Hand-over after the customer visit.

The customer builds unloading cells for large moulding machines and sells them through regional dealers. He needs a six-axis industrial robot that stands on a gallery beside the machine and reaches down over its edge. It comes with its riser, the services to the tool, a tool extension and the robot half of a tool changer. Volume is 400 a year.

What it must do:
- Carry 200 kg on the tool flange, everything hung there included, at 3,095 mm from the swivel axis to the wrist centre.
- Bring the wrist centre at least 1.5 m below the robot's own seating face.
- Swivel a full turn, with no dead sector.
- Reach 75 degrees/s on the three main axes, 105 on the next two and 170 on the tool's own turn.
- Put the changer at least 800 mm beyond the tool flange, and hold 80 kg level there, centred 100 mm beyond the changer's face.
- Repeat within 0.5 mm at full reach.

What it must fit:
- Eight M24 anchors on a 1,280 mm circle. The robot's seating face is 500 mm above the gallery.
- The customer's tread plates on both sides. Their underside lies 554 mm above the gallery, and they need support at least 850 mm long and 35 mm wide.
- Tools and changer to ISO 9409-1-125-6-M10.
- His cabinet: 400 V drives for six servo motors, M23 plugs, 24 V and field bus. Air is 6 bar.

Conditions:
- Dust and oil mist, IP54.
- ISO 10218-1. On the main axes, hard stops must catch an overrun at full speed and load.
- The robot with its riser goes up in one lift, with a 3,000 kg crane.
- A dealer's fitter must be able to change any motor and reset its zero on site with hand tools.

This is a middle-priced product. Cost matters, but a stopped moulding machine costs the user more.

---

**What the long reach costs at the shoulder**

I start with the shoulder, because reach and payload meet there. With the arm stretched level, 200 kg at the flange acts 2.61 m from the J2 axis: 1,962 N × 2.61 m = 5,120 N m. I estimate the links at about 5,500 N m more, so roughly 10,650 N m in all.

The second case is the level extension. The changer is 104 mm deep, so the 80 kg acts 235 + 922 + 104 + 100 mm from the J5 axis, which is 785 N × 1.361 m = 1,070 N m. Extension and changer add about 210 N m, and the hand with its hoses about 60. J5 and J4 must therefore each hold about 1,340 N m.

The third case is the swivel. With everything stretched out I estimate 4,450 kg m² about J1. At 90 degrees/s that is ½ × 4,450 × 1.57² = 5,500 J for a hard stop to take.

**Reaching down over an edge**

I put the shoulder 720 mm ahead of the swivel axis and 570 mm up. The lower arm is 1,075 mm long. The forearm axis lies 225 mm above the elbow joint, with the wrist 1,280 mm along it. The reach is 720 + 1,075 + √(225² + 1,280²) = 3,095 mm.

The alternative is a shoulder only 300 mm ahead, as on a floor robot. The same reach then needs 420 mm more arm, and the payload alone adds 1,962 × 0.42 = 824 N m to J2, which has no such margin.

The arm leans forward to 153 degrees from upright. With the wrist centre plumb below the elbow joint, it is then 958 + 1,300 − 570 = 1,688 mm below the seating face.

**Balancing the arm**

The J2 reducer is rated at 7,900 N m, so it cannot hold 10,650 unaided. A counterweight half a metre behind the shoulder would need about 900 kg. Even without the 300 kg spring unit, that takes the robot and riser past 3,000 kg.

I use two nested coil springs in a case on trunnions, pulling on a pin 230 mm from J2. Together they give 55 N/mm. With the arm level they are compressed 459 mm and act on a lever of 176 mm: 55 × 459 × 0.176 = 4,450 N m. That leaves 6,200 N m at full reach. I estimate 7,600 N m in the worst pose, which is only 4% inside the rating.

The springs are hot-coiled silicon-chromium steel. The case, front plate and rod end are ductile iron.

**Drives, axis by axis**

J1 to J3 have 40 N m motors and cycloidal reducers. Before losses, the motor gives 7,700 N m on J1 through 192:1, 9,500 on J2 through 238:1 and 7,700 on J3 through 192:1. The reducers are rated at 4,900, 7,900 and 5,500 N m.

- J1 carries no weight about its axis. Its 12,250 N m peak brings the stretched arm to full speed in about 0.6 s.
- J3 holds under 4,800 N m.
- At 90, 85 and 95 degrees/s the motors turn at 2,880, 3,370 and 3,040 rpm, under their 4,000.

At J2, 27 M12 screws clamp the arm to the reducer. At 60 kN each and a friction of 0.15 they hold 30 kN m, against a peak of 17.5.

The reducers' own bearings carry these joints. J1's sees about 17 kN m of tilting moment, which its supplier must confirm.

The wrist motors give 12 N m each. Placed at the wrist, their 36 kg would sit at least 1.4 m further out and add about 500 N m to J2, past its rating. They stand behind the elbow instead and drive three nested tubes inside the forearm. Bevel gears turn the drive at the wrist.

J4 and J5 are rated at 1,400 and 1,380 N m and turn at up to 120 degrees/s. J6 turns at up to 190 degrees/s and is rated at 750 N m, enough for 200 kg set 380 mm off its axis. The axes are coupled, so the controller must turn the J5 and J6 motors along with J4.

The thinnest tube runs at 2,570 rpm, and I estimate its whirling speed at 3,200. Each tube is therefore straightened to 0.2 mm and balanced.

**Castings, gears and riser**

At 400 a year patterns pay, so the hollow links are sand castings. The base is cast iron. Turret and lower arm are ductile iron. Elbow, forearm and hand are aluminium A356, because their weight acts on long levers. The wrist housing between them stays ductile iron, because its neck must be slim and stiff. At its root the forearm tube is 172 mm outside and 144 inside. About 3,050 N m there gives 12 MPa, so stiffness sets its size.

Pinions and spur gears are hobbed, hardened and ground to leave 0.1 mm of backlash a mesh. J1's two spur meshes amount to 0.16 mm at the tool flange with the arm stretched.

The riser is welded from S235: an eight-sided column on a foot plate, a 40 mm deck and two side beams. The deck is faced after welding. Eight M20 screws and two dowels hold the base. A bar on each beam carries the tread plates. Each beam has a lifting lug at both ends. I estimate the centre of gravity 0.1 m ahead of the swivel axis, which is 0.3 m behind the front lugs, so on those alone the load would tip back.

**A full turn, and stops that give way**

A fixed lug and block would lose their own width from the turn. The turret's lug instead throws a swinging dog from one side to the other, so it stops just beyond 180 degrees each way. On each side of the dog stands a steel cup that folds at 143 kN and takes the 5,500 J in 38 mm. J2 has similar cups and J3 has box tubes. All are replaced after a crash.

**Cables and hoses**

Two harnesses rise through J1 in a pipe with an 80 mm plastic-lined bore, and twist along its axis. The arm harness runs up the lower arm and forks there into two thinner conduits, which bend round the elbow more easily than one thick one.

The tool's conduit is anchored at the elbow and lies in a loop behind it. A spring retractor lets the wrist draw out what it needs.

**Putting it together and keeping it running**

The turret, J1 reducer and base go onto the riser first, then arm, elbow, forearm and wrist. The tubes and their wheels slide in from behind. The balancer is closed in a press and pinned with the arm leaning back, where its force is least.

Each motor draws out with its pinion. The wrist pinions are stepped in depth so that they pass the wheels behind them. The arm must be propped first, because the brake leaves with the motor. Unheld, it would fall on the fitter, so removable locks that hold J2 and J3 wherever they have stopped must be added before release; the model does not have them yet. Where they grip the castings is still to be worked out: they have to take 7,600 N m on J2 and 4,800 on J3 at any angle, and go on with hand tools before the motor is loosened. J4 to J6 need none once the other joints have brought the tool to hang plumb. A 6 mm pin gauge in reamed holes resets each axis.

**Check against the brief**

- Reach: met, 3,095 mm.
- Payload: to be tested. By calculation J2 holds 200 kg centred at the flange, but its 4% margin rests on estimated link masses. With the hand level, a centre 150 mm further out would use it up.
- Depth: met, 1,688 mm.
- Full turn: met, 180 degrees each way.
- Speeds: met at 90, 85, 95, 120, 120 and 190 degrees/s. Rated torque holds only to about a third of top speed, so full speed under load lasts a second or so and is to be tested.
- Extension: length met, 922 mm. Holding 80 kg level is to be tested: it takes about 1,340 of J5's 1,380 N m, a margin no wider than the error of my estimate. The full 200 kg may not be held level out there. If the weighed parts leave J5 no margin, the tube must be shortened: the 122 mm that the extension has beyond the required 800 are worth 785 × 0.122 = 96 N m.
- Repeatability: to be tested, as the reducers add their own lost motion.
- Anchors, seating height and tool faces: met, with eight 26 mm holes on 1,280 mm, a seat 500 mm up, and six M10 on 125 mm round an 80 mm pilot.
- Tread plates: met, with a ledge 960 × 40 mm whose top is 500 + 14 + 40 = 554 mm above the gallery.
- Cabinet, bus and air connections: met by the panel at the back of the base, with M23 sockets for six motors, two for the encoders and one for 24 V and bus, and an air inlet.
- One lift: to be tested. The mass fits: the design figure is 2,430 kg and my sum of the pieces nearer 2,580, still to be weighed, both under 3,000. The centre of gravity lies between the lugs: the front pair carries 2,580 × 775 / 1,070 = 1,870 kg and the rear pair 710. But it also lies about 0.3 m above their eyes, so a trial lift must show that the load hangs steady, and that the slings clear both ends of the balancer, the arm's conduit above the left front lug and the tool conduit's loop behind the elbow. In the pose as drawn, a sling led from the right front lug straight to one hook would run through that loop, so a spreader beam or another lifting pose has to be laid out before release.
- IP54, ISO 10218-1 and the stops: to be tested.
- Motor change and zeroing: missed for the J2 and J3 motors until their joint locks are designed. The other four motors and the zeroing are provided for, to be tried by a fitter.
- Cost: not costed.

One more weak spot remains. Near the ends of the wrist's travel the tool conduit bends more tightly than is good for long life, so for now it is a wearing part. That stays open, because a failed hose stops the moulding machine: either its lengths and guides must change to give wider bends, or a life test must set the interval at which it is changed, and the customer must be asked whether he accepts that.

design.py (build123d, millimetres) builds the pieces and their assembly, and ends with product, the parts list, where each made piece names the folder of its shop programs. Its other words: bodies: what moves as one, the first standing still; joins: how the copies of a body hold; joints: a tree, each at 0 in the pose drawn; stops: copies that meet at the end of a range; loops: pins that close a linkage; couples: gears, screws, belts and cables; followers: pushed along until they touch; springs: their two ends; order: each copy with the way it comes from, and how far; show: about six seconds of the product at work; stands: false if it is held, hung or bolted down; mounted: what a wall, door or bench holds; pushed: stays until it is moved on; yearly: how many are made in a year; spec: the ratings, loads, sizes and flows of such a product; drives: what moves each axis; tools: tool points with their payload; harnesses: wires and cables with their ends, holds and runs, cut to length; tolerances: datums, sizes and fits that matter, by piece. Part 1 of 5:

FILE: design.py
"""Six-axis rack-mounted robot, 200 kg at 3,095 mm, on its riser, with dress pack, extension and tool changer."""
import math
from collections import defaultdict
from functools import cache, partial
from typing import NamedTuple

from build123d import *


# ---------------------------------------------------------------- kinds of size
class Drilled(NamedTuple):
    """A hole along -z of its place; tap and thread are the size and depth of its thread."""
    place: Location
    d: float
    depth: float
    tap: float = 0
    thread: float = 0
    flat: bool = False
    ream: bool = False


class Bolts(NamedTuple):
    """Cap screws across a joint face, whose z points to the heads; sunk is the depth of the counterbores."""
    face: Location
    spots: list
    size: int
    length: int
    grip: float
    sunk: float = 0

    def at(self, height, frame=Location()):
        return [frame.inverse() * self.face * Pos(x, y, height) for x, y in self.spots]

    def clear(self, frame):
        _, hole, head, _ = METRIC[self.size]
        bores = [Drilled(p, head + 2, self.sunk, flat=True) for p in self.at(self.grip + self.sunk, frame) if self.sunk]
        return bores + [Drilled(p, hole, self.grip + 1) for p in self.at(self.grip, frame)]

    def tapped(self, frame):
        return [tapped(p, self.size, self.length - self.grip) for p in self.at(0, frame)]

    def tapped_through(self, frame, wall):
        return [tapped(p, self.size, wall) for p in self.at(0, frame)]


class Seat(NamedTuple):
    """A round face or bore machined in a casting: all that lies within d and up to height over its place.
    A bore that takes a part has a lead-in of 30 degrees at its mouth, so high over its floor."""
    place: Location
    d: float
    height: float
    mouth: float = 0

    @property
    def lead_in(self):
        """Its line of (diameter, z), from the mouth down."""
        wide = 1 if self.d > 200 else 0.5
        return [(self.d + 2 * wide, 0), (self.d, -wide * math.sqrt(3))]


class Flat(NamedTuple):
    """A flat face machined on a casting, centred on its place."""
    place: Location
    length: float
    width: float
    height: float = 12


class Turned(NamedTuple):
    """A turned piece from z = start: steps of (diameter, z at which it ends); its edges are chamfered.
    Reliefs in the bore and grooves outside are (diameter, from, to), and may have a corner radius."""
    start: float
    outside: list
    inside: list = []
    edge: float = 0.5
    reliefs: list = []
    grooves: list = []


class Teeth(NamedTuple):
    module: float
    count: int
    start: float
    end: float

    @property
    def tip(self):
        return self.module * (self.count + 2)

    @property
    def socket(self):
        """The bore in which a spline's socket is cut."""
        return round(self.module * (self.count - 2), 2)


class Hexagon(NamedTuple):
    """Six flats on the end of a shaft."""
    across: float
    start: float
    end: float


class Keyway(NamedTuple):
    """A keyway on the +x side of a bore."""
    bore: float
    width: float
    start: float
    end: float

    @property
    def reach(self):
        return self.bore / 2 + KEY_PROUD + 0.3


class Bent(NamedTuple):
    """A sheet with one bend that starts at x = 0: the base lies at x < 0, the flange is (height over the bend, y)."""
    thick: float
    radius: float
    base: list
    flange: list


class Cycloidal(NamedTuple):
    """A main reducer: z = 0 is the seat of its flange and +z its output."""
    flange: float
    flange_t: float
    body: float
    body_l: float
    carrier: float
    pin_circle: float
    pin: float
    throw: float
    bore: float
    module: float
    sun: int
    spur: int
    plate: float

    @property
    def face(self):
        return self.flange_t + 8

    @property
    def cranks(self):
        return self.module * (self.sun + self.spur) / 2

    @property
    def disc_t(self):
        return (self.face + self.body_l - 2 * self.plate - 1) / 2

    @property
    def middle(self):
        return (self.face - self.body_l) / 2

    @property
    def ratio(self):
        return 1 + RING_PINS * self.spur / self.sun


class Compact(NamedTuple):
    """A wrist reducer, as its three turning parts: z = 0 is the seat of its flange."""
    case: Turned
    output: Turned
    input: Turned
    ratio: int


class Servo(NamedTuple):
    """A servo motor: z = 0 is its flange face, +z its shaft, +x its sockets."""
    square: float
    pilot: float
    circle: float
    screw: int
    length: float
    cap: float
    shaft: float
    shaft_l: float
    key: float


class Mitre(NamedTuple):
    """A mitre gear with its apex at the origin; its hub lies from z = front to back, and its hexagon bore is so much across flats."""
    count: int
    face: float
    bore: float
    hub: float
    front: float
    back: float


def polar(radius, angle):
    return radius * math.cos(math.radians(angle)), radius * math.sin(math.radians(angle))


def circle(d, count, first=0):
    return [polar(d / 2, first + 360 * k / count) for k in range(count)]


def grid(xs, ys):
    return [(x, y) for x in xs for y in ys]


def groups(*rows):
    """Three groups of bolts, one over each post of a carrier; a row is (radius, angles)."""
    return [polar(r, post + a) for post in (60, 180, 300) for r, angles in rows for a in angles]


def tapped(place, size, engaged):
    pitch = METRIC[size][0]
    return Drilled(place, size - pitch, engaged + 5 * pitch, size, engaged + 2 * pitch)


def splined_tube(spline, bore, start, end):
    """A tube with a neck behind the spline at each end."""
    necks = [(spline.tip - 4.5 * spline.module, z - NECK_FILLET, z + HOB_RUN_OUT + NECK_FILLET, NECK_FILLET) for z in (start + SPLINE_L, end - SPLINE_L - HOB_RUN_OUT)]
    return Turned(start, [(spline.tip, end)], [(bore, end)], 0.4, grooves=necks)


def left(x, y, z):
    """A place that looks to the robot's left, -y."""
    return Pos(x, y, z) * Rot(90, 0, 0)


def right(x, y, z):
    return Pos(x, y, z) * Rot(-90, 0, 0)


def ahead(x, y, z):
    """A place that looks along -x."""
    return Pos(x, y, z) * Rot(0, -90, 0)


def behind(x, y, z):
    return Pos(x, y, z) * Rot(0, 90, 0)


def below(x, y, z):
    return Pos(x, y, z) * Rot(180, 0, 0)


def way(place, x=0, y=0, z=1):
    """A direction of a place, its z if none is given."""
    return (place * Pos(x, y, z)).position - place.position


# ---------------------------------------------------------------- sizes
METRIC = {3: (0.5, 3.4, 5.5, 2.5), 5: (0.8, 5.5, 8.5, 4), 6: (1, 6.6, 10, 5), 8: (1.25, 9, 13, 6), 10: (1.5, 11, 16, 8),
          12: (1.75, 13.5, 18, 10), 16: (2, 17.5, 24, 14), 20: (2.5, 22, 30, 17)}  # ISO 4762: pitch, clearance hole, head, key
KEY_PROUD = 3  # DIN 6885: how far a key 8 or 10 wide stands out of its shaft
DRAFT, STOCK = 1.5, 4  # on castings
LEAN = math.tan(math.radians(DRAFT))
SLIP, WIDE_SLIP, TIGHT = 0.04, 0.2, 0.01  # play of a spigot; of one that needs no close centring, or a floating shaft; interference of a pressed seat
SLIDE, FLATS_PLAY, SHRINK = 0.02, 0.08, 0.08  # play of a seat that slides, and across a hexagon's flats; interference of a seat that is shrunk
BACKLASH, SPLINE_PLAY = 0.05, 0.05  # off each tooth: 0.1 a mesh, which through J1's two meshes is 0.16 at full reach
GEAR_GRADE = "ISO 1328 class 5"  # the flanks are ground after hardening
FIXTURE_HOLE = 6.5

RISER_H = 500
SHOULDER_X, SHOULDER_Z, ARM_L, ELBOW_RISE, FOREARM_L, HAND_L = 720, 570, 1075, 225, 1280, 235
ARM_LEAN, FOREARM_TILT = 30, 6
BASE = Pos(0, 0, RISER_H)  # the robot faces -x
ARM = BASE * Pos(-SHOULDER_X, 0, SHOULDER_Z) * Rot(0, ARM_LEAN, 0)  # z along the lower arm
ELBOW = ARM * Pos(0, 0, ARM_L) * Rot(0, FOREARM_TILT - ARM_LEAN, 0)
FORE = ELBOW * ahead(0, 0, ELBOW_RISE)  # z along the forearm, x up
WRIST = FORE * Pos(0, 0, FOREARM_L)
WRIST_BEND = 90 + FOREARM_TILT
HAND = WRIST * Rot(0, -WRIST_BEND, 0)  # z along the tool, x forward

# Riser
DECK_T, DECK_FRONT, DECK_BACK, DECK_HALF = 40, -360, 640, 520
DECK_SKIM, DECK_SEAT = 2, 710  # faced so deep and wide between the beams after welding
BEAM_W, BEAM_H, BEAM_WALL, BEAM_R, BEAM_CAP_T = 140, 280, 8, 16, 10
BEAM_L = DECK_BACK - DECK_FRONT - 2 * BEAM_CAP_T
COLUMN = Pos(368, -105, 0)
COLUMN_AF, COLUMN_T, COLUMN_R, COLUMN_PLATE_T, COLUMN_OPENING = 1200, 10, 30, 20, 900
COLUMN_H = RISER_H + DECK_SKIM - DECK_T - 2 * COLUMN_PLATE_T
FOOT_PLATE_AF, ANCHORS, ANCHOR_HOLE = 1360, circle(1280, 8), 26  # M24 anchors outside the column
LUG, LUG_T, LUG_EYE, LUG_Z = [(-55, -55, 54), (270, -55, 8), (270, 55, 8), (-55, 55, 54)], 20, 44, 165
LUG_ENDS = [(-395, 0), (675, 180)]  # x of the eye and turn of the lug, at the front and rear of each beam
RISER_BAR, LEDGE_L, LEDGE_Z, DECK_PAD_L = 40, 960, 14, 210

# Motors and reducers
LARGE_SERVO = Servo(174, 114.3, 200, 12, 220, 104, 35, 58, 10)
SMALL_SERVO = Servo(130, 110, 145, 8, 165, 84, 24, 45, 8)
MOTOR_CORD, MOTOR_GLAND, PIPE_CORD, PIPE_GLAND = 2, 1.6, 5.3, 4  # O-rings, and the heights to which they are squeezed
SERVO_FLANGE_T, SERVO_CAP_L, SOCKET_H = 16, 40, 14
RING_PINS, SPUR_T = 52, 18
J1_GEAR = Cycloidal(560, 28, 480, 70, 440, 436, 14, 3, 110, 2.5, 63, 45, 32)
J2_GEAR = Cycloidal(400, 24, 330, 92, 300, 294, 10, 2, 44, 1.5, 20, 91, 28)
J3_GEAR = Cycloidal(325, 24, 270, 77, 245, 239, 7, 1.5, 34, 1.5, 18, 66, 28)
CIRCLIP_SHAFT, CIRCLIP_GROOVE, ROLL_CIRCLIP_GROOVE = 35, 33, 62
CIRCLIP, ROLL_CIRCLIP = (CIRCLIP_GROOVE, 1.5, 3.9, 5, 2.5), (ROLL_CIRCLIP_GROOVE, 2.5, 6.3, 7.5, 3)  # DIN 471 for 35 and 65: groove, thickness, back, lug, hole
J4_GEAR = Compact(Turned(-8, [(180, 0), (230, 60)], [(160, 10), (170, 50), (160, 60)], 2),
                  Turned(-6, [(159.9, 10.1), (169.9, 49.9), (159.9, 61), (186, 90)], [(70, 5), (76, 35), (70, 41), (52, 84), (100, 90)]),
                  Turned(-8, [(69.9, 5.1), (75.9, 34.9), (69.9, 40)], [(51, 30), (46, 40)]), 81)
J5_GEAR = Compact(Turned(-38, [(184, 0), (236, 30)], [(144, -28), (156, 18), (144, 27), (0, 30)], 1),
                  Turned(-47, [(90, -43), (143.9, -27.9), (155.9, 17.9), (143.9, 26)], [(48, -30), (56, 10), (20, 26)]),
                  Turned(-74, [(CIRCLIP_SHAFT, -68), (39.4, -49), (47.9, -29.9), (55.9, 9.9), (19.9, 26.5)], grooves=[(CIRCLIP_GROOVE, -70.6, -69)]), -104)
J6_GEAR = Compact(Turned(-4, [(130, 0), (190, 45)], [(116, 8), (128, 36), (116, 45)], 1),
                  Turned(-2, [(115.9, 8.1), (127.9, 35.9), (115.9, 46), (140, 57)], [(24, 8), (32, 30), (0, 57)]),
                  Turned(-21, [(14.8, -6), (23.9, 8.1), (31.9, 29.9)]), 81)
JOINT_Y, SWIVEL_Z, PINION_REACH = -135, 230, 105
J1 = BASE * below(0, 0, SWIVEL_Z)
CARRIER_TURN = 30  # one post of each carrier points along the arm
J2 = ARM * left(0, JOINT_Y, 0) * Rot(0, 0, CARRIER_TURN)
J3 = ARM * left(0, JOINT_Y, ARM_L) * Rot(0, 0, -CARRIER_TURN)
FOREARM_ROOT, FOREARM_END, HAND_SIDE, HAND_FACE = 245, 975, 105, 156
J4 = FORE * Pos(0, 0, FOREARM_END)
J5 = HAND * right(0, HAND_SIDE, 0)
J6 = HAND * Pos(0, 0, HAND_FACE)
BEARINGS = {"6902": (15, 28, 7), "6808": (40, 52, 7), "6810": (50, 65, 7), "6908": (40, 62, 12), "6913": (65, 90, 13), "6824": (120, 150, 16), "NNF5010": (50, 80, 40)}
# In each row of bearings one outer ring slides: it has end float, or a wave spring (outside, bore, sheet, fitted height) behind it
END_FLOAT, SMALL_WAVE, LARGE_WAVE = 0.3, (27.6, 23, 0.5, 1.5), (149, 136, 0.8, 3)

# Gears and shafts; a pinion is measured from its motor's flange
J1_TEETH, CENTRE_TEETH, CENTRE_SUN = Teeth(J1_GEAR.module, 26, 58, 84), Teeth(J1_GEAR.module, 131, 58, 78), Teeth(J1_GEAR.module, J1_GEAR.sun, 17, 38)
J2_TEETH, J3_TEETH = (Teeth(g.module, g.sun, 85, PINION_REACH) for g in (J2_GEAR, J3_GEAR))
J4_TEETH, J5_TEETH, J6_TEETH = (Teeth(2, count, z, z + 14) for count, z in ((30, 66), (35, 44), (40, 24)))  # stepped, so that each motor draws out past the wheels behind
ROLL_TEETH, BEND_TEETH, TURN_TEETH = (t._replace(count=84 - t.count) for t in (J4_TEETH, J5_TEETH, J6_TEETH))
SIDE_TEETH, IDLER_TEETH = Teeth(2.5, 20, 86, 100), Teeth(2.5, 26, 86, 100)
# The wheel is shrunk on the centre gear and dowelled, after both are hobbed
CENTRE_CLOSURE = 0.03  # the wheel closes the bearing's seat beside it by so much
CENTRE_GEAR = Turned(0, [(120 + TIGHT, 16), (128, 17), (CENTRE_SUN.tip, 38), (151, 58), (126 + SHRINK, 80), (120 + TIGHT + CENTRE_CLOSURE, 96)], [(106, 96)])
CENTRE_WHEEL, CENTRE_DOWELS = Turned(58, [(CENTRE_TEETH.tip, 78)], [(126, 78)]), circle(138, 2)
CENTRE = BASE * Pos(0, 0, 284)
LARGE_RELIEF, SMALL_RELIEF = [(43.5, 53, 58)], [(32.5, 40, 45)]  # the tool that cuts a blind keyway or spline runs out in a relief
J1_PINION = Turned(8, [(50, 58), (J1_TEETH.tip, 84)], [(35, 58), (9, 84)], reliefs=LARGE_RELIEF)
J2_PINION = Turned(8, [(50, 62), (25, 85), (J2_TEETH.tip, PINION_REACH)], [(35, 58), (9, PINION_REACH)], reliefs=LARGE_RELIEF)
J3_PINION = Turned(8, [(50, 62), (22, 85), (J3_TEETH.tip, PINION_REACH)], [(35, 58), (9, PINION_REACH)], reliefs=LARGE_RELIEF)
J4_PINION = Turned(10, [(38, 66), (J4_TEETH.tip, 80)], [(24, 45), (9, 80)], reliefs=SMALL_RELIEF)
J5_PINION = Turned(10, [(38, 44), (J5_TEETH.tip, 58)], [(24, 45), (9, 58)], reliefs=SMALL_RELIEF)
J6_PINION = Turned(10, [(38, 24), (J6_TEETH.tip, 38), (38, 52)], [(24, 45), (9, 52)], reliefs=SMALL_RELIEF)
# Three nested tubes with splined ends float between the wheels and the wrist; z is along the forearm.
# They need no steadies: the thinnest whirls at 3,200 rpm and runs at 2,570
TUBE_RUN_OUT, TUBE_BALANCE = 0.2, "ISO 21940 G 6.3"  # each is straightened, then balanced at its top speed
ROLL_SPLINE, BEND_SPLINE, TURN_SPLINE = Teeth(1, 53, 93, 120), Teeth(0.8, 51, 60, 80), Teeth(0.8, 38, 33, 51)
SPLINE_L, HOB_RUN_OUT, NECK_FILLET = 40, 12, 5
ROLL_SHAFT = splined_tube(ROLL_SPLINE, 46, -51.5, 1004.5)
BEND_SHAFT = splined_tube(BEND_SPLINE, 35.2, -83.5, 1123.5)
TURN_SHAFT = splined_tube(TURN_SPLINE, 25, -110.5, 1152.5)
# The roll wheel runs in a pair of bearings, between its shoulder and a circlip; a keeper clamps their outer rings in the elbow.
# Each further wheel brings its bearing, pressed on at the bench, and slides into the wheel before it; 200 N of wave spring hold their 85 N, with the tubes, forward
ROLL_WHEEL = Turned(66, [(ROLL_TEETH.tip, 80), (72, 86), (65 + TIGHT, 112), (64.8, 120)], [(65 + SLIDE, 73), (60, 82), (46, 88), (ROLL_SPLINE.socket, 120)],
                    reliefs=[(56, 88, 93)], grooves=[(ROLL_CIRCLIP_GROOVE, 112, 114.65)])
BEND_WHEEL = Turned(44, [(BEND_TEETH.tip, 58), (54, 66), (50 + TIGHT, 73), (49, 80)], [(52 + SLIDE, 51), (48, 53), (35, 56), (BEND_SPLINE.socket, 80)], reliefs=[(43.5, 56, 60)])
TURN_WHEEL = Turned(13, [(15 + TIGHT, 20), (19, 24), (TURN_TEETH.tip, 38), (44, 44), (40 + TIGHT, 51)], [(0, 29), (TURN_SPLINE.socket, 51)], reliefs=[(33, 29, 33)])
ROLL_INPUT_SPLINE, BEND_INPUT_SPLINE, TURN_INPUT_SPLINE = ROLL_SPLINE._replace(start=-8, end=30), BEND_SPLINE._replace(start=-190, end=-160), TURN_SPLINE._replace(start=-151, end=-131)
INPUT_SEAL, INPUT_SEAL_Z = (15, 24, 7), -50  # between the two inputs: it shuts the wrist's grease off from the forearm
BEND_INPUT = Turned(-190, [(50, -84), (46, -80), (40 + TIGHT, -56), (39.4, -37), (CIRCLIP_SHAFT, -31)], [(BEND_SPLINE.socket, -120), (28 + SLIDE, -113 + END_FLOAT), (22, INPUT_SEAL_Z), (INPUT_SEAL[1], -42), (28 - TIGHT, -31)],
                    reliefs=[(43.5, -160, -156)], grooves=[(CIRCLIP_GROOVE, -36, -34.4)])
TURN_INPUT = Turned(-151, [(38, -122), (19, -120), (15 + TIGHT, -35), (14.8, -20)], [(TURN_SPLINE.socket, -127), (0, -20)], reliefs=[(33, -131, -127)])
NECK_SLEEVE = Turned(0, [(61.8, 141 - END_FLOAT)], [(54, 141 - END_FLOAT)])
# Each mitre gear backs on a bearing or a shoulder; a circlip keeps the large ones there, a screw clamps the small ones through a thick, hardened washer
MITRE_MODULE, LARGE_MITRE, SMALL_MITRE, MITRE_WASHER = 2.5, Mitre(32, 10, 36, 47, 36, 56), Mitre(18, 8, 13, 19, 19.5, 35), (6.4, 17, 3)
CROSS_BEARINGS = (46, 53)  # a pair carries the overhung mitre gear
CROSS_SHOULDER = CROSS_BEARINGS[-1] + BEARINGS["6902"][2]
CROSS_SHAFT = Turned(20, [(14.8, 35), (15 + TIGHT, CROSS_SHOULDER), (19, 86), (SIDE_TEETH.tip, 100), (19, 103), (15 + TIGHT, 110)])
IDLER = Turned(74, [(15 + TIGHT, 81), (19, 86), (IDLER_TEETH.tip, 100), (19, 103), (15 + TIGHT, 110)])
# The hand's second bearing, opposite the J5 reducer: a needle cup and its seal run on a hardened, hollow journal that is pressed into the wrist.
# At J4's peak the cup takes 18 kN of its static 27, and the gear case gives 0.1.
HAND_NEEDLES, HAND_SEAL, JOURNAL_ROOT, JOURNAL_SHOULDER = (45, 52, 12), (45, 52, 4), 42, 61
HAND_JOURNAL = Turned(43, [(JOURNAL_ROOT + 0.04, JOURNAL_SHOULDER), (HAND_NEEDLES[0] - 0.01, 83)], [(23, CROSS_BEARINGS[0] - END_FLOAT), (28 + SLIP, CROSS_SHOULDER + 1), (30, 83)])
SIDE_CENTRES = SIDE_TEETH.module * (SIDE_TEETH.count + IDLER_TEETH.count)

# Where the motors stand
J1_MOTOR_XY = polar(J1_TEETH.module * (J1_TEETH.count + CENTRE_TEETH.count) / 2, 110)
J1_MOTOR_Z = 420
J1_MOTOR = BASE * below(*J1_MOTOR_XY, J1_MOTOR_Z)
J2_MOTOR_Y, J3_MOTOR_Y = (JOINT_Y + g.body_l + PINION_REACH for g in (J2_GEAR, J3_GEAR))
J2_MOTOR = BASE * left(-SHOULDER_X, J2_MOTOR_Y, SHOULDER_Z)
J3_MOTOR = ELBOW * left(0, J3_MOTOR_Y, 0) * Rot(0, 0, 90)
ELBOW_BACK, MOTOR_PLATE_T = 120, 20
MOTOR_FACE = FORE * Pos(0, 0, -ELBOW_BACK - MOTOR_PLATE_T)
WRIST_MOTOR_XY = [polar(J4_TEETH.module * (J4_TEETH.count + ROLL_TEETH.count) / 2, a) for a in (-56, 56, 180)]
J4_MOTOR, J5_MOTOR, J6_MOTOR = (MOTOR_FACE * Pos(*xy) * Rot(0, 0, a) for xy, a in zip(WRIST_MOTOR_XY, (0, 90, 90)))

# Base
FOOT_HALF, FOOT_T, BASE_TOP, BASE_BACK, BASE_FRONT = 350, 35, 198, 450, -335
FOOT = [p for a, b in ((1, 0), (0, 1), (-1, 0), (0, -1)) for p in [(a * x - b * y, b * x + a * y, r) for x, y, r in ((FOOT_HALF, -225, 30), (315, -180, 30), (315, 180, 30), (FOOT_HALF, 225, 30), (FOOT_HALF, FOOT_HALF, 45))]]
BASE_CONE = [(0, 10), (308, 10), (280, 90, 60), (272, BASE_TOP + STOCK, 14), (0, BASE_TOP + STOCK)]
BASE_ROOM = [(0, -20), (292, -20), (258, 90, 60), (252, 165, 25), (46, 165), (46, 220), (0, 220)]
BASE_BOX, BASE_BOX_H = [(200, -160), (BASE_BACK + 5.8, -160, 12), (BASE_BACK + 5.8, 160, 12), (200, 160)], 170
BASE_TUNNEL = [(-132, -20), (132, -20), (132, 145, 45), (-132, 145, 45)]
BASE_PAD, BASE_PAD_H = [(BASE_FRONT - 8, -160, 14), (-200, -160), (-200, 160), (BASE_FRONT - 8, 160, 14)], 155
BASE_PAD_ROOM = [(-312, -138, 12), (-150, -138), (-150, 138), (-312, 138, 12)]
CARRIER_Z = SWIVEL_Z - J1_GEAR.face
CABLE_PIPE = Turned(0, [(160 - WIDE_SLIP, 9), (J1_GEAR.bore - 0.5, 20), (100, 220)], [(88, 220)], 1.5)
PIPE_LINER = Turned(-16, [(88.1, 220), (100, 228)], [(80, 228)], 1.5)
PIPE = BASE * Pos(0, 0, CARRIER_Z - 13)
CONNECTOR_PLATE = Bent(6, 6, [(0, -150), (0, 150), (-150, 150, 10), (-150, -150, 10)], [(0, -120), (234, -120, 10), (234, 120, 10), (0, 120)])
PANEL = BASE * ahead(BASE_BACK + CONNECTOR_PLATE.thick, 0, 16) * Rot(0, 0, 180)
PANEL_SOCKETS, AIR_INLET_AT = grid((-36,), (-110, -66, -22, 22, 66, 110)) + grid((-78,), (-88, 0, 88)), (-78, 44)
SOCKET_FLANGE, SOCKET_FLANGE_T, SOCKET_CIRCLE, SOCKET_D, SOCKET_L = 28, 3, 32, 23, 22  # M23 square flange, for four M3
PANEL_HOLE, USER_SOCKET_HOLE, AIR_INLET_HOLE = 23.5, 20, 17
BATTERY, BATTERY_HOLE = BASE * Pos(400, 25, BASE_BOX_H), 25
FRONT_STOP = BASE * ahead(BASE_FRONT, 10, 75)  # for an optional lug that narrows the range; none is fitted
BASE_DOWELS = [(-290, -290), (290, 290)]
# The stops of J1 to J3 take an overrun at full speed and load by crushing a steel tube, which is then renewed.
# J1's stop: the turret's lug throws a dog over, against a buffer on either horn, and so turns a little more than once round.
# The buffer stands behind the lug's line of push and folds at 143 kN: 5,500 J in 38 mm. The pin, held at both ends, gets 32 kN.
BUFFER_WALL, BUFFER_FLOOR, DOG_BUFFER_D, DOG_BUFFER_H, DOG_BUFFER_AT = 4, 5, 50, 64, 140
DOG_BUFFER = Turned(0, [(DOG_BUFFER_D, DOG_BUFFER_H)], [(9, BUFFER_FLOOR), (DOG_BUFFER_D - 2 * BUFFER_WALL, DOG_BUFFER_H)])
DOG_ANGLE, DOG_R, DOG_Z, DOG_SWING, DOG_W, DOG_L, DOG_T, DOG_GAP, DOG_PIVOT, DOG_EYE_R = -45, 320, 70, 20, 40, 190, 50, 2, 25, 28
DOG_SIDE = Rot(0, 0, DOG_ANGLE)
DOG = BASE * DOG_SIDE * behind(DOG_R, 0, DOG_Z) * Rot(0, 0, 180)  # z outward, x up
DOG_SPAN = 80
DOG_PIN = Turned(-38, [(24.04, 0), (DOG_PIVOT - 0.06, DOG_SPAN), (32, DOG_SPAN + 6)], edge=1)
DOG_BUFFERS = [DOG * Rot(0, 0, s * DOG_SWING) * Pos(DOG_BUFFER_AT, s * (DOG_W / 2 + DOG_BUFFER_H), DOG_GAP + DOG_T / 2) * Rot(s * 90, 0, 0) for s in (-1, 1)]
DOG_HORNS, DOG_HORNS_H = [(185, -192), (332, -192, 14), (384, -140, 14), (384, 140, 14), (332, 192, 14), (185, 192)], 200
DOG_PAD, DOG_PAD_H = [(250, -112), (DOG_R + 1.9, -112), (DOG_R + 1.9, 112), (250, 112)], 102
DOG_CHEEK = [(372, -36, 8), (400, -36, 8), (400, 36, 8), (372, 36, 8)]
HORN_ROOM, HORN_ROOM_H = (180, 326, 120, 168, 12), 92

# Turret
DRUM_R, DRUM_RIGHT, SPINE_LEFT, CHEEK_IN, CHEEK_OUT = 224, 75, -68, -482, -530
BALANCER_Y, TRUNNION_X, TRUNNION_Z = -275, 110, 660
TRAY_FLOOR, HUB_TOP, CRADLE_FRONT = 335, 388, -480
NOSE = [(-760, 352), (-300, 300), (-130, 300), (-130, 640, 60), (-665, 785)]
NOSE_ROOM = [(-660, 362, 10), (-274, 322, 10), (-274, 356, 16), (-205, 356, 10), (-205, 394, 14), (-155, 394, 14), (-155, 622, 40), (-620, 748, 10)]
NOSE_CHEEK_ROOM = [(-545, 355, 10), (CRADLE_FRONT - 20, 350, 12), (CRADLE_FRONT - 20, 712, 12), (-612, 742, 12)]
NOSE_SLOPE = math.degrees(math.atan2(NOSE[0][1] - NOSE[1][1], NOSE[1][0] - NOSE[0][0]))
NOSE_WINDOWS = [(-370, 560, 130), (-225, 520, 90)]
NOSE_OPENING = [(-520, -44, 10), (-425, -44, 10), (-425, 40, 10), (-520, 40, 10)]
DRUM_ROOM = [(0, -160), (161, -160), (161, -92), (198, -92, 12), (198, J2_MOTOR_Y - 25, 20), (53, J2_MOTOR_Y - 25), (53, J2_MOTOR_Y + STOCK), (165, J2_MOTOR_Y + STOCK, 6), (172, 100), (0, 100)]
TRAY_PLAN = [(-690, 0), (-690, -128), (-520, -128, 150), (-400, -230, 200), (-330, CHEEK_IN - STOCK, 40), (165, CHEEK_IN - STOCK, 30), (185, 0)]
TRAY_SIDE = [(-700, 349), (-440, 312, 300), (200, 314), (200, 402), (-255, 402, 30), (-300, 500, 15), (-440, 500, 20), (-520, 400), (-700, 400)]
CRADLE = [(SPINE_LEFT, 900), (-520, 900), (-520, 336, 240), (SPINE_LEFT, 336, 60)]
TRAY_POCKET = [(-290, CHEEK_IN + 30, 25), (230, CHEEK_IN + 30), (230, SPINE_LEFT - 1), (-290, SPINE_LEFT - 1, 25)]
HUB = [(0, SWIVEL_Z - STOCK), (308, SWIVEL_Z - STOCK), (308, 250, 8), (274, 256, 10), (268, 350, 18), (200, 350, 10), (198, HUB_TOP, 14), (84, HUB_TOP, 5), (82, 400, 5), (0, 400)]
HUB_ROOM = [(0, 200), (236, 200), (236, 250), (244, 256), (244, 326, 14), (174, 326), (174, 369, 6), (92, 369), (88, 362), (71, 362), (71, 376), (48, 376), (48, 420), (0, 420)]
HUB_RIB, HUB_RIBS, HUB_RIB_T = [(260, 244), (304, 244), (300, 316), (260, 340)], 28, 16
STOP_LUG, STOP_LUG_SLOPE = [(258, -35), (365, -19, 10), (365, 19, 10), (258, 35)], [(0, 220), (370, 220), (370, 258), (304, 322), (0, 322)]
ZERO_BLOCK, ZERO_BLOCK_ANGLE, ZERO_BLOCK_Z, ZERO_BLOCK_H = [(262, -16), (336, -16, 6), (336, 16, 6), (262, 16)], 159, 284, 26
TRUNNION_WALL = [(-170, 340), (190, 340), (182, 728, 66), (60, 728, 60), (-170, 630)]
CABLE_ARCH = [(-70, 389), (120, 389), (120, 500, 40), (-70, 500, 50)]
WALL_RIGHT, WALL_BOSS = -38, -20
SUPPORT = [(-250, 318, 20), (172, 312, 35), (178, 725, 60), (95, 725), (85, 758, 8), (55, 758, 8), (30, 700, 20), (30, 402, 40), (-250, 402, 15)]
SIDE_COVER = [(-368, 520, 8), (-318, 410, 8), (-240, 338, 8), (162, 338, 8), (162, 596, 8), (45, 596, 20), (45, 712, 8), (-295, 700, 8), (-300, 610)]
SIDE_COVER_T, SIDE_COVER_Y, COVER_BOSS_D = 6, CHEEK_OUT - 8, 30  # it stands on three bosses, to leave the conduit room beside the balancer
CABLE_MAST, MAST_T = [(-90, 545, 8), (42, 545, 8), (42, 740), (62, 770), (62, 850, 8), (-90, 850, 8)], 8  # it holds the harnesses on the axis, high over the pipe
# The arm's finger meets a buffer under the nose, which leans to face it, and one on a horn behind it, whose level top is the casting's foot in its first set-up
BUFFER_D, BUFFER_H = 50, 45
STOP_BUFFER = Turned(0, [(BUFFER_D, BUFFER_H)], [(9, BUFFER_FLOOR), (BUFFER_D - 2 * BUFFER_WALL, BUFFER_H)])
J2_HORN, J2_HORN_FRAME = [(-82.4, 170), (-82.4, 278, 8), (-32, 310.7, 8), (-12, 240, 20), (30, 200)], ARM * Rot(0, 3, 0)
J2_BUFFERS = [BASE * Pos(NOSE[0][0], -88, NOSE[0][1]) * Rot(0, NOSE_SLOPE, 0) * Pos(168, 0, 6) * Rot(0, 38, 0) * below(0, 0, 0), J2_HORN_FRAME * Pos(J2_HORN[0][0], 0, 0) * Rot(0, 0, DRAFT) * ahead(0, -88, 243)]

# Balancer: z runs from the trunnions to the rod pin
CRANK_R, CRANK_ANGLE = 230, 34
PIN_X, PIN_Z = polar(CRANK_R, CRANK_ANGLE)
TRUNNIONS = (BASE * Pos(TRUNNION_X, BALANCER_Y, TRUNNION_Z)).position
ROD_LINE = (ARM * Pos(PIN_X, BALANCER_Y, PIN_Z)).position - TRUNNIONS
BALANCER = Plane(TRUNNIONS, x_dir=Vector(0, 1, 0).cross(ROD_LINE), z_dir=ROD_LINE).location
CASE_R, CASE_FRONT, CASE_BACK, CASE_BOSS, CASE_MOUTH, CASE_CORNER = 200, 500, -425, 205, 374, 130
CASE_OUTSIDE = [(0, CASE_BACK - 5), (84, CASE_BACK - 5), (95, CASE_BACK + 8), (CASE_R, CASE_BACK + 28, 75), (CASE_R, CASE_FRONT - 20), (0, CASE_FRONT - 20)]
CASE_ROOM = [(0, CASE_BACK - 30), (50, CASE_BACK - 30), (50, CASE_BACK + 22), (95, CASE_BACK + 22), (186, CASE_BACK + 42, 60), (186, 470), (183, 480), (183, 540), (0, 540)]
LIFTING_EAR, LIFTING_EYE = [(190, 205), (248, 230, 14), (248, 280, 14), (190, 305)], (221, 255)
FRONT_PLATE_T = 28
FRONT_BOSS = [(0, -90), (60, -90, 6), (64, -42, 6), (113, -36, 3), (114, -21), (141, -21), (142, -10), (CASE_MOUTH / 2 + STOCK - 1, -10), (CASE_MOUTH / 2 + STOCK, 0), (0, 0)]
FRONT_RECESS = [(0, -100), (31, -100), (31, -20), (70, -20, 6), (76, 40), (0, 40)]
# The rod runs in two lined bushes, 233 apart in a tube, behind a wiper: 1.1 MPa from the weight of seat and springs.
GUIDE_BORE, GUIDE_BUSH, ROD_WIPER = 70, (50, 55, 40), (50, 60, 7)
GUIDE_CLOSURE = 0.05  # pressed into the front plate, the front bush's seat closes to 55 H7
ROD_GUIDE = Turned(-8, [(88, 0), (GUIDE_BORE + 0.06, 68), (68, 272)], [(60, -1), (55 + GUIDE_CLOSURE, 39), (52, 232), (55, 272)], 1)
GUIDE = BALANCER * below(0, 0, CASE_FRONT - 22)
ROD_THREAD, ROD_PITCH, ROD_L, EYE_NECK = 36, 3, 860, 100
SEAT_Z = ROD_LINE.length - EYE_NECK - ROD_L
BALANCER_ROD = Turned(-ROD_L - 58, [(ROD_THREAD, -ROD_L - 8), (31, -ROD_L), (49.93, 0), (31, 8), (ROD_THREAD, 44)], edge=2)  # 50 f7 with its chrome
OUTER_SPRING, INNER_SPRING = (336, 29, 8), (270, 24, 9.5)  # outside, wire, active coils: 55 N/mm together; the outer is wound right-handed, the inner left-handed
SPRING_GRADE = "54SiCr6 silicon-chromium, 1650 MPa"  # coiled hot, tempered, ground at the ends and shot peened
OUTER_SPIGOT, INNER_SPIGOT, SPRING_STEP = 276, 220, 12  # they centre both springs, on seat and front plate
SPRING_SEAT = Turned(-22, [(296, -10), (336, 0), (OUTER_SPIGOT, SPRING_STEP), (INNER_SPIGOT, 26)], [(36.5, 0), (190, 26)], 1)  # stepped, to clear the case's cored floor
OUTER_SPRING_L = CASE_FRONT - 6 - SEAT_Z
INNER_SPRING_L, SPRING_PRELOAD = OUTER_SPRING_L - 2 * SPRING_STEP, 100
EYE_R, EYE_HALF = 64, 50
ROD_EYE = BALANCER * Pos(0, 0, ROD_LINE.length)
LUG_Y = BALANCER_Y + EYE_HALF + 2
PIN_ROOT = 66  # chilled and shrunk into the arm: 72 MPa from the fit, against 51 from the springs' 31 kN
ROD_PIN = Turned(-55, [(PIN_ROOT + SHRINK, 0), (72, 8), (58, 32), (50 + TIGHT, 71), (48 - SLIP, 80)], edge=1)
PIN_CAP = Turned(72, [(58, 104), (88, 112)], [(48, 81), (0, 112)])
EYE_SLEEVE = Turned(72, [(80.06, 101)], [(72, 101)])  # keeps the bearing in the eye
PIN = ARM * left(PIN_X, LUG_Y, PIN_Z)
TRUNNION = Turned(-74, [(49.85, -49.5), (58 - SLIP, 0), (112, 12)], edge=1)
TRUNNION_BUSH = Turned(-76, [(62.06, -50)], [(50, -50)], reliefs=[(52, -65, -61)])  # greased through the trunnion, whose shoulder takes the end thrust
TRUNNION_AT = [BASE * left(TRUNNION_X, CHEEK_OUT, TRUNNION_Z), BASE * right(TRUNNION_X, WALL_BOSS, TRUNNION_Z)]
REAR_COVER_D, REAR_COVER_T = 160, 4

# Lower arm; a row is (along, front, back, outer face, inner face)
ARM_IN, ARM_PARTING, ARM_WALL, ARM_EDGE = -163, -195, 16, 26
ARM_ROWS = [(40, -184, 165, -276, -165), (130, -184, 142, -292, -165), (220, -180, 118, -299, -164), (310, -175, 103, -300, -158), (400, -169, 101, -300, -149), (520, -162, 103, -300, -145),
            (640, -156, 105, -300, -148), (760, -150, 106, -300, -157), (880, -144, 110, -300, -164), (980, -140, 118, -299, -165), (1080, -138, 126, -294, -165)]
# Hub and head each have three spokes round a boss, with a group of bolts in each pocket. A pocket is (angle, radius of its floor)
HUB_R, HUB_OUT, HUB_RIDGE, HUB_FLOOR, HUB_TAPER, HUB_EDGE = 200, -240, -290, -212, 6, 16
HUB_POCKETS, HUB_SPOKE, HUB_BOSS, HUB_BOSS_TOP, POCKET_TAPER = [(90, 172), (210, 158), (330, 158)], 40, 78, -246, 8
# The hub is low where the balancer's rod passes over it, and rises beyond; (distance from the crank's line, y)
ROD_CLEARING = [(-300, HUB_OUT), (32, HUB_OUT, 50), (118, HUB_RIDGE, 80), (330, HUB_RIDGE - 26), (330, -400), (-300, -400)]
EYE_BACKING = 220  # the core keeps out of this circle, which leaves a full wall behind the recess for the rod's eye
HEAD_R, HEAD_OUT, HEAD_FLOOR, HEAD_EDGE = 154, -305, -240, 14
HEAD_POCKETS, HEAD_SPOKE, HEAD_BOSS = [(30, 124), (150, 124), (270, 115)], 34, 64
HEAD_ROOM_R, HEAD_ROOM_FLOOR, HEAD_POST = 108, ARM_PARTING + 1, [(50, -28, 14), (130, -76), (130, 76), (50, 28, 14)]  # hollow between the three posts that take the bolts
ARM_STOP = [(-229, 201, 6), (-172, 182, 8), (-123, 208, 8), (-123, 276, 8), (-205, 276, 8)]
ARM_STOP_ROOT = [(-221, 200, 12), (-172, 110), (-150, 140), (-150, 340), (-168, 340), (-203, 280, 12)]
SPARE_HOLES = [(-114, -300, 764), (-114, -300, 714), (-130, -299, 236), (-62, -299, 236), (44, -300, 266)]  # M8, for the user's brackets
# J3's stops: a lug on the arm's inner face runs between two blocks on the elbow. A box tube on each folds at 73 kN: 950 J and the forearm's weight in 20 of its 33 mm.
# Two hardened dowels take its first 108 kN into the casting, at 135 MPa
J3_STOP_R, J3_STOP_END, J3_STOP_W, J3_STOP_H, J3_STOP_ANGLES = 187, 158, 40, 22, (179, 52)
J3_STOP_DOWELS, J3_DOWEL_D, J3_DOWEL_SUNK = [(92, 0), (118, 0)], 16, 25
CRUSH_L, CRUSH_H, CRUSH_WALL, CRUSH_R = 50, 20, 3, 5
J3_LUG_ANGLE, J3_LUG_TOP = 258, JOINT_Y - 3  # its top is faced
J3_LUG = [(*polar(r, J3_LUG_ANGLE + a), 4) for r, a in ((168, -8.4), (208, -8.4), (208, 8.4), (168, 8.4))]
CHANNEL = [(-66, 330, 40), (46, 330, 40), (46, 902, 30), (-66, 902, 30)]
CHANNEL_RIM = [(-96, 395, 50), (72, 395, 50), (72, 760, 30), (-96, 760, 30)]
CHANNEL_BACK = [(-82, 314, 50), (62, 314, 50), (62, 1000), (-82, 1000)]
CHANNEL_X, CHANNEL_FLOOR, CHANNEL_TOP = -10, -246, -305
ARM_WINDOWS, ARM_OPENING = (430, 720), [(-92, HUB_FLOOR), (-6, HUB_FLOOR), (-24, -280, 20), (-84, -272, 20)]
ARM_COVER, ARM_COVER_T = [(-90, 490, 6), (66, 490, 6), (66, 728, 6), (-90, 728, 6)], 3
# Over J3, power and signals run side by side in two conduits, as wide as one thick sleeve but bending more easily
# At each end a bridge holds them in a split rubber liner; the first stands on a pad at the head's rim
TWIN_CONDUIT, TWIN_PITCH, LINER_HALF, LINER_H, LINER_R = 40, 42, 45, 48, 20
BRIDGE_T, BRIDGE_W, BRIDGE_BEND, BRIDGE_HALF = 4, 40, 5, 78
BRIDGE = ARM * left(0, HEAD_OUT, 942) * Rot(0, 0, -12)
BRIDGE_PAD = (-86, 86, -30, 40, 16)

# Elbow
ELBOW_FRONT, ELBOW_TOP, ELBOW_HALF, ELBOW_STOCK, BARREL_R = -205, 352, 135, 5.8, 166
ELBOW_SIDE = [(ELBOW_FRONT, -72, 16), (-80, -143), (60, 0), (ELBOW_BACK + STOCK, 10), (ELBOW_BACK + STOCK, ELBOW_TOP - (ELBOW_BACK + STOCK) * LEAN), (0, ELBOW_TOP), (ELBOW_FRONT, ELBOW_TOP + ELBOW_FRONT * LEAN, 16)]
ELBOW_PLAN = [(x, s * (ELBOW_HALF + y), *r) for s, row in ((-1, 1), (1, -1)) for x, y, *r in ((ELBOW_FRONT - 1, 2, 14), (0, ELBOW_STOCK), (170, 2.5))[::row]]
ELBOW_FEET = [(-185, 110, z - 14, z + 14) for z in (185, 315)] + [(-40, 40, -158, -138)]  # level pads in the stock, on which the casting lies for its first cut
ELBOW_ROOM = [(-187, -58, 20), (-110, -95, 20), (28, 60, 20), (28, 328, 20), (-187, 328, 20)]
BARREL_ROOM = [(0, -160), (131, -160), (131, -115), (138, -108), (138, -52, 6), (120, -52, 4), (120, -32, 6), (106, -32, 4), (106, J3_MOTOR_Y - 20, 14),
               (53, J3_MOTOR_Y - 20), (53, J3_MOTOR_Y + STOCK), (128, J3_MOTOR_Y + STOCK, 6), (132, 160), (0, 160)]
ELBOW_LEDGE, ELBOW_LEDGE_H = [(-62, -124, 5), (-46, -124, 5), (-46, 124, 5), (-62, 124, 5)], 8
J3_STOPS = [ELBOW * Rot(0, -a, 0) * left(J3_STOP_R, JOINT_Y, 0) * Rot(0, 0, turn) for a, turn in zip(J3_STOP_ANGLES, (-90, 90))]
J3_STOP_BOSS, J3_STOP_BOSS_T = (46, 164, -24, 24, 12), 38
# Two ears, by which the casting is screwed and dowelled to its fixture from either side
ELBOW_EARS, EAR_Y, EAR_T, EAR_L, EAR_SCREWS = [(338, 382, 367), (-196, -150, -181)], -52, 24, 104, (-40, -20, 20, 40)  # from, to, and the height of the holes
FOREARM_SPIGOT, GEAR_ROOM_R, PINION_ROOM, ROLL_BEARING_Z = 180, 64, 6, -54
ROLL_BEARING_W, ROLL_SHOULDER = BEARINGS["6913"][2], 83
KEEPER = FORE * below(0, 0, ROLL_BEARING_Z)
KEEPER_R, KEEPER_T, KEEPER_EAR_W, KEEPER_SCREW_R, KEEPER_ANGLES = 54, 4, 20, 66, (0, 130, 230)  # its screws stand in the oil pockets, clear of the wheel
OIL_POCKETS = [(-52, -62, 72, 83), (-52, 62, 72, 83), (68, 0, 54, 83)]
MOTOR_PLATE = [(120, -135, 14), (120, 135, 14), (-70, 135, 20), (-147, 98, 14), (-147, -98, 14), (-70, -135, 20)]
CABLE_GUARD = Bent(4, 5, [(0, -248), (0, -385), (-125, -385, 6), (-125, -312), (-88, -262), (-88, -248, 4)],
                   [(0, -248), (6, -248), (6, -150, 8), (70, -122, 8), (170, -270, 8), (35, -292, 8), (0, -292)])
GUARD = ELBOW * Plane((ELBOW_FRONT - 4, -226, 0), x_dir=(0, -1, 0), z_dir=(1, 0, 0)).location
USER_SOCKET = ELBOW * ahead(ELBOW_FRONT, 60, 35)
SPARE_PORTS = [ELBOW * ahead(ELBOW_FRONT, y, z) for y, z in ((15, 15), (76, 82), (102, 24))]  # M16, blanked
GLAND = ELBOW * Pos(0, 100, ELBOW_TOP) * Rot(0, -DRAFT, 0) * Pos(-110, 0)

# Forearm and wrist
FOREARM_OUTSIDE = [(0, FOREARM_ROOT - 12), (131, FOREARM_ROOT - 12), (131, 270, 4), (99, 274, 6), (86, 345, 150), (84, 870, 200), (97, 940, 8), (116, 944, 4), (116, FOREARM_END + 7), (0, FOREARM_END + 7)]
FOREARM_ROOM = [(0, 200), (76, 200), (76, 290), (72, 350), (70, 870), (76, 950), (76, 1010), (0, 1010)]
FOREARM_POSTS, POST_TOP = (405, 500), 136
FOREARM_SPARES = [Rot(0, 0, -14) * left(0, -86, z) for z in (455, 505, 555)]  # M5, for the clips of a user's cable
FOREARM_PAD, FOREARM_FLANGE_T, FOREARM_WASHER = [(70, 830), (104, 830, 6), (104, 890, 6), (70, 890)], 23, (13, 24, 2.5)
NECK_R, WRIST_BACK, WRIST_HALF, WRIST_R = 55, FOREARM_END + 90 - FOREARM_L, 62, 73
WRIST_NECK = [(0, WRIST_BACK - 11), (91, WRIST_BACK - 11), (91, -193, 4), (NECK_R, -189, 8), (NECK_R, 0), (0, 0)]
NECK_ROOM = [(0, -250), (27, -250), (27, -53), (45, -53, 3), (45, 0), (0, 0)]
WRIST_ROOM = [(0, -43), (50, -43, 8), (50, 40, 6), (41, 48), (41, 90), (0, 90)]
HAND_GAP, HAND_R, GEAR_CASE_Y = 66, 119, -103
HAND_WEDGE = [(-98, HAND_FACE + 5), (-98, 139), (0, 71, 35), (98, 139), (98, HAND_FACE + 5)]
HAND_CHEEK = [(-112, 30), (112, 30), (97, HAND_FACE - 2), (-97, HAND_FACE - 2)]
HAND_PLAN = [(-99, -102, 42), (99, -102, 12), (99, 140), (-99, 140)]
GEAR_CASE_TOP = -76
GEAR_CASE = [(-64, GEAR_CASE_TOP, 61), (64, GEAR_CASE_TOP, 61), (56, HAND_FACE - 3, 52), (-56, HAND_FACE - 3, 52)]
GEAR_POCKET = [(-31, -32, 27), (31, -32, 27), (41, SIDE_CENTRES / 2, 60), (31, SIDE_CENTRES + 31, 27), (-31, SIDE_CENTRES + 31, 27), (-41, SIDE_CENTRES / 2, 60)]
GEAR_COVER_T, GEAR_COVER_EDGE = 15, 6
WRIST_CAP = Turned(0, [(226, 10), (196, 25)], [(150, 14), (0, 25)], 3)
TOOL_PILOT, TOOL_CIRCLE = 80, 125  # ISO 9409-1-125-6-M10
TOOL_FLANGE = Turned(-25, [(160, 0)], [(140 + SLIP, -22), (40, -8), (TOOL_PILOT, 0)], 1)
FLANGE = HAND * Pos(0, 0, HAND_L)

# Tool and dress pack
TUBE_D, TUBE_L, TUBE_FLANGE_T = 100, 890, 16
TUBE_BORE, TUBE_PILOT = 68, 70  # the flanges are screwed into the tube's wall
EXTENSION_TUBE = Turned(0, [(TUBE_D, TUBE_L)], [(TUBE_PILOT, 12), (TUBE_BORE, TUBE_L - 12), (TUBE_PILOT, TUBE_L)])
PILOT_PLAY = 0.12  # it takes up the scatter of the dowel's place
TUBE_FLANGE = Turned(-6, [(TOOL_PILOT - PILOT_PLAY, 0), (170, TUBE_FLANGE_T), (TUBE_PILOT - SLIP, 24)], [(40, 24)], 1)
CHANGER_Z = 2 * TUBE_FLANGE_T + TUBE_L
CHANGER = FLANGE * Pos(0, 0, CHANGER_Z)
CHANGER_MODULES, CHANGER_PORTS, CHANGER_ELBOWS = (4, 184), (-120, -100, -80, 60, 80, 100), ((30, -25), (222, 25))
ARM_CONDUIT, ARM_BUNDLE, SWIVEL_BUNDLE, CONDUIT_D, CLAMP_W, CLAMP_FOOT = 50, 33, 24, 66, 24, 4
CONDUIT_GUIDE = 82  # the bores through which the conduit slides
RAIL = FORE * behind(POST_TOP, 0, 0) * Rot(0, 0, 180)  # x along the forearm, z up
RAIL_T, CONDUIT_H = 8, 82

DRESS_RAIL = [(225, -72, 8), (385, -72, 8), (430, -26, 20), (600, -26, 8), (600, 26, 8), (430, 26, 20), (385, 72, 8), (225, 72, 8)]
RETRACTOR = RAIL * Pos(305, 0, RAIL_T)
SLIDE_RING = RAIL * Pos(555, 0, RAIL_T)
VALVE_PLATE, VALVE_PLATE_T = [(-535, 275, 10), (-500, -125, 30), (-140, -135, 10), (-140, 150, 20), (-60, 175, 10), (-60, 275, 10)], 6
VALVE_BOX = ELBOW * right(-255, ELBOW_HALF + VALVE_PLATE_T, -75)
REGULATOR = ELBOW * right(-492, ELBOW_HALF + VALVE_PLATE_T, 135)
# The wrist clamp stands on the hand, to its left
HOSE_SPLAY, CLAMP_OUT, CLAMP_DOWN, CLAMP_LEAN = 14, 440, 220, 12
HOSE_FRAME = HAND * Pos(0, -108, HAND_FACE) * Rot(0, 0, -90 - HOSE_SPLAY)
CLAMP_PAD_FRAME = Pos(CLAMP_DOWN, CLAMP_OUT) * Rot(0, 0, CLAMP_LEAN)
CLAMP_PAD = [(p.X, p.Y, r) for x, y, r in ((30, -100, 60), (30, 92, 12), (-30, 92, 12), (-30, -92, 12)) for p in [(CLAMP_PAD_FRAME * Pos(x, y)).position]]
HOSE_BRACKET = Bent(8, 12, [(0, 40), (0, 135), (-26, 135, 12), (-59, 60, 3), (-20, 40, 88), (1, -45, 88), (-24, -81, 3), (-4, -94, 10), (26, -60, 30), (26, 28, 6), (0, 28)],
                    [(0, 40), (26, 40, 16), *CLAMP_PAD, (24, 135, 12), (0, 135)])
WRIST_CLAMP_R, WRIST_CLAMP_H, WRIST_CLAMP_ENDS, WRIST_CLAMP_EARS = 60, 62, (-56, 34), grid((-78, 78), (-14, 14))
WRIST_CLAMP = HOSE_FRAME * behind(HOSE_BRACKET.radius + HOSE_BRACKET.thick, CLAMP_OUT, CLAMP_DOWN + HOSE_BRACKET.radius + HOSE_BRACKET.thick) * Rot(0, 0, 90 - CLAMP_LEAN)
# The lower conduit is clamped in a fitting, on a plate under two of the changer's screws
TOOL_CONDUIT, FITTING_THREAD, FITTING_XY, TOOL_BRACKET_T = 43, 40, (123, -55), 5
TOOL_BRACKET = [(38, 46, 4), (38, 36), (74, 0, 50), (38, -36), (38, -46, 4), (132, -97, 28), (163, -42, 28), (100, -6, 60), (68, 46, 8)]
TOOL_FRAME = CHANGER * Pos(0, 0, -TUBE_FLANGE_T - TOOL_BRACKET_T) * Rot(0, 0, -30)
TOOL_FITTING = TOOL_FRAME * below(*FITTING_XY, 0)

# Cable clamps: a bundle runs along their y
BASE_CLAMP = BASE * Pos(230, -44, 10) * Rot(0, 0, 90)
SWIVEL_BASE_CLAMP = BASE * Pos(230, 78, 10) * Rot(0, 0, 90)
TURRET_CLAMPS = [BASE * Pos(80, -125, HUB_TOP) * Rot(0, 0, -12), BASE * Pos(-70, -360, TRAY_FLOOR) * Rot(0, 0, -60)]
MAST_CLAMPS = [BASE * right(x, WALL_RIGHT + MAST_T, z) for x, z in ((14, 834), (-44, 806))]
COVER_CLAMP = BASE * right(-225, SIDE_COVER_Y, 655) * Rot(0, 0, 90)
ARM_CLAMP = ARM * left(CHANNEL_X, CHANNEL_FLOOR, 520)
ELBOW_BRIDGE = ELBOW * Pos(0, -102, ELBOW_TOP) * Rot(0, -DRAFT, 0) * Pos(-112, 0) * Rot(0, 0, 5)
ELBOW_CLAMPS = [ELBOW * Pos(0, y, ELBOW_TOP) * Rot(0, DRAFT, 0) * Pos(25, 0) * Rot(0, 0, -90) for y in (26, 98)]
# An arm on the elbow holds the far end of the conduit's loop
ANCHOR_FRAME = ELBOW * Pos(0, 0, ELBOW_TOP) * Rot(0, -DRAFT, 0) * Pos(-165, 0)
ANCHOR_Y, ANCHOR_ARM_T = 380, 10
ANCHOR_ARM = [(-28, 60, 8), (28, 60, 8), (28, ELBOW_HALF), (18, ANCHOR_Y + 58, 8), (-18, ANCHOR_Y + 58, 8), (-28, ELBOW_HALF)]
ANCHOR_CLAMP = ANCHOR_FRAME * Pos(0, ANCHOR_Y, ANCHOR_ARM_T) * Rot(0, 0, -90)


def clamp_ears(bore):
    return [(s * (bore / 2 + 14), 0) for s in (-1, 1)]


def clamp_screws(place, bore, length):
    return Bolts(place, clamp_ears(bore), 6, length, CLAMP_FOOT)


# Screwed joints: class 12.9, set to torque with thread locker; in aluminium only to 22 kN for M8, 34 for M10 and 45 for M12.
# Flat faces of gear rooms, and threads that open into one, get sealant
BASE_BOLTS = Bolts(BASE, grid((-320, 320), (-270, 270)) + grid((-270, 270), (-320, 320)), 20, 65, FOOT_T - 2, 4)
PIPE_SCREWS = Bolts(PIPE * Rot(180, 0, 0), circle(134, 4, 45), 6, 25, 16)
PANEL_SCREWS = Bolts(BASE * behind(BASE_BACK, 0, 0), grid((-157,), (-110, 0, 110)) + grid((-40,), (-142, 142)), 6, 16, CONNECTOR_PLATE.thick)
SOCKET_SCREWS = [Bolts(PANEL * below(*xy, 0), circle(SOCKET_CIRCLE, 4, 45), 3, 10, SOCKET_FLANGE_T) for xy in PANEL_SOCKETS]
BATTERY_SCREWS = Bolts(BATTERY, [(0, -82), (0, 82)], 5, 12, 4)
EARTH_SCREW = Bolts(BATTERY, [(-75, 85)], 8, 12, 0)  # for the lug of the cabinet's earth cable
FRONT_STOP_SCREWS = Bolts(FRONT_STOP, [(-24, 0), (24, 0)], 12, 25, 10, 14)
BUFFER_SCREWS = [Bolts(place, [(0, 0)], 8, 16, BUFFER_FLOOR) for place in DOG_BUFFERS + J2_BUFFERS]
J3_STOP_SCREWS = [Bolts(place, [(68, 0), (142, 0)], 12, 30, 9, 13) for place in J3_STOPS]
J1_CASE_BOLTS = Bolts(J1, circle(520, 24, 7.5), 12, 35, 15, 13)
J1_CARRIER_BOLTS = Bolts(J1 * Pos(0, 0, J1_GEAR.face), groups((195, (-21, -7, 7, 21)), (160, (-9, 9))), 16, 50, 27, 4)
J2_CASE_BOLTS = Bolts(J2, circle(365, 24), 12, 35, 11, 13)
J2_CARRIER_BOLTS = Bolts(J2 * Pos(0, 0, J2_GEAR.face), groups((134, (-25, -15, -5, 5, 15, 25)), (100, (-13, 0, 13))), 12, 65, 43, 4)
J3_CASE_BOLTS = Bolts(J3, circle(297, 20, 13.5 + CARRIER_TURN), 10, 35, 13, 11)
J3_CARRIER_BOLTS = Bolts(J3 * Pos(0, 0, J3_GEAR.face), groups((95, (-22.5, -7.5, 7.5, 22.5)), (70, (-10, 10))), 12, 90, 71, 4)
MOTOR_BOLTS = [Bolts(place * Rot(180, 0, 0), circle(servo.circle, 4, 45), servo.screw, 35, SERVO_FLANGE_T)
               for place, servo in zip((J1_MOTOR, J2_MOTOR, J3_MOTOR, J4_MOTOR, J5_MOTOR, J6_MOTOR), 3 * [LARGE_SERVO] + 3 * [SMALL_SERVO])]
MOTOR_PLATE_BOLTS = Bolts(FORE * below(0, 0, -ELBOW_BACK), [(107, 0), (-40, -112), (-40, 112), (-126, -92), (-126, 92)], 8, 30, 11, 9)
KEEPER_SCREWS = Bolts(KEEPER, [polar(KEEPER_SCREW_R, a) for a in KEEPER_ANGLES], 6, 16, KEEPER_T)
MOTOR_PLATE_DOWELS = [(-85, -102), (-85, 102)]
FOREARM_BOLTS = Bolts(FORE * Pos(0, 0, FOREARM_ROOT), circle(232, 12, 15), 12, 55, FOREARM_FLANGE_T + FOREARM_WASHER[2])
J4_CASE_BOLTS = Bolts(J4, circle(208, 12, 15), 8, 70, 51, 9)
WRIST_BOLTS = Bolts(WRIST * Pos(0, 0, WRIST_BACK), circle(150, 12, 15), 10, 35, 21)
J5_CASE_BOLTS = Bolts(J5, circle(212, 12, 15), 8, 40, 21, 9)
J5_CARRIER_BOLTS = Bolts(WRIST * right(0, WRIST_HALF, 0), circle(120, 12, 15), 10, 70, 55, 14)
CAP_SCREWS = Bolts(J5 * Pos(0, 0, 30), circle(211, 6, 30), 6, 20, 10)
J6_CASE_BOLTS = Bolts(J6, [xy for a in (-60, -20, 20, 60) for xy in circle(168, 2, a)], 8, 50, 33, 12)
GEAR_COVER_SCREWS = Bolts(HAND * left(0, GEAR_CASE_Y, 0), grid((-34, 34), (-36,)) + grid((-44, 44), (106,)), 6, 20, 8, 7)
GEAR_COVER_DOWELS = [(-49, 34), (49, 34)]
FLANGE_BOLTS = Bolts(FLANGE * Pos(0, 0, -22), circle(104, 12, 15), 8, 25, 11, 11)
FLANGE_DOWEL = [(30, 0)]
TOOL_BOLTS = Bolts(FLANGE, circle(TOOL_CIRCLE, 6), 10, 35, TUBE_FLANGE_T)
TOOL_DOWEL = polar(TOOL_CIRCLE / 2, 30)
CHANGER_BOLTS = TOOL_BOLTS._replace(face=CHANGER * Rot(180, 0, 0))
TUBE_BOLTS = [Bolts(bolts.face * below(0, 0, TUBE_FLANGE_T), circle(84, 8, 22.5), 8, 30, 7, 15) for bolts in (TOOL_BOLTS, CHANGER_BOLTS)]
TUBE_DOWELS = circle(84, 4)  # they take the 760 N m of J6's peak that friction leaves, at 90 MPa
SUPPORT_BOLTS = Bolts(BASE * left(0, CHEEK_IN, 0), grid((-130, -65, 0, 65, 125), (360,)), 16, 55, 30, 18)
SUPPORT_DOWELS = [(-190, 362), (95, 362)]  # they take the balancer's pull in shear
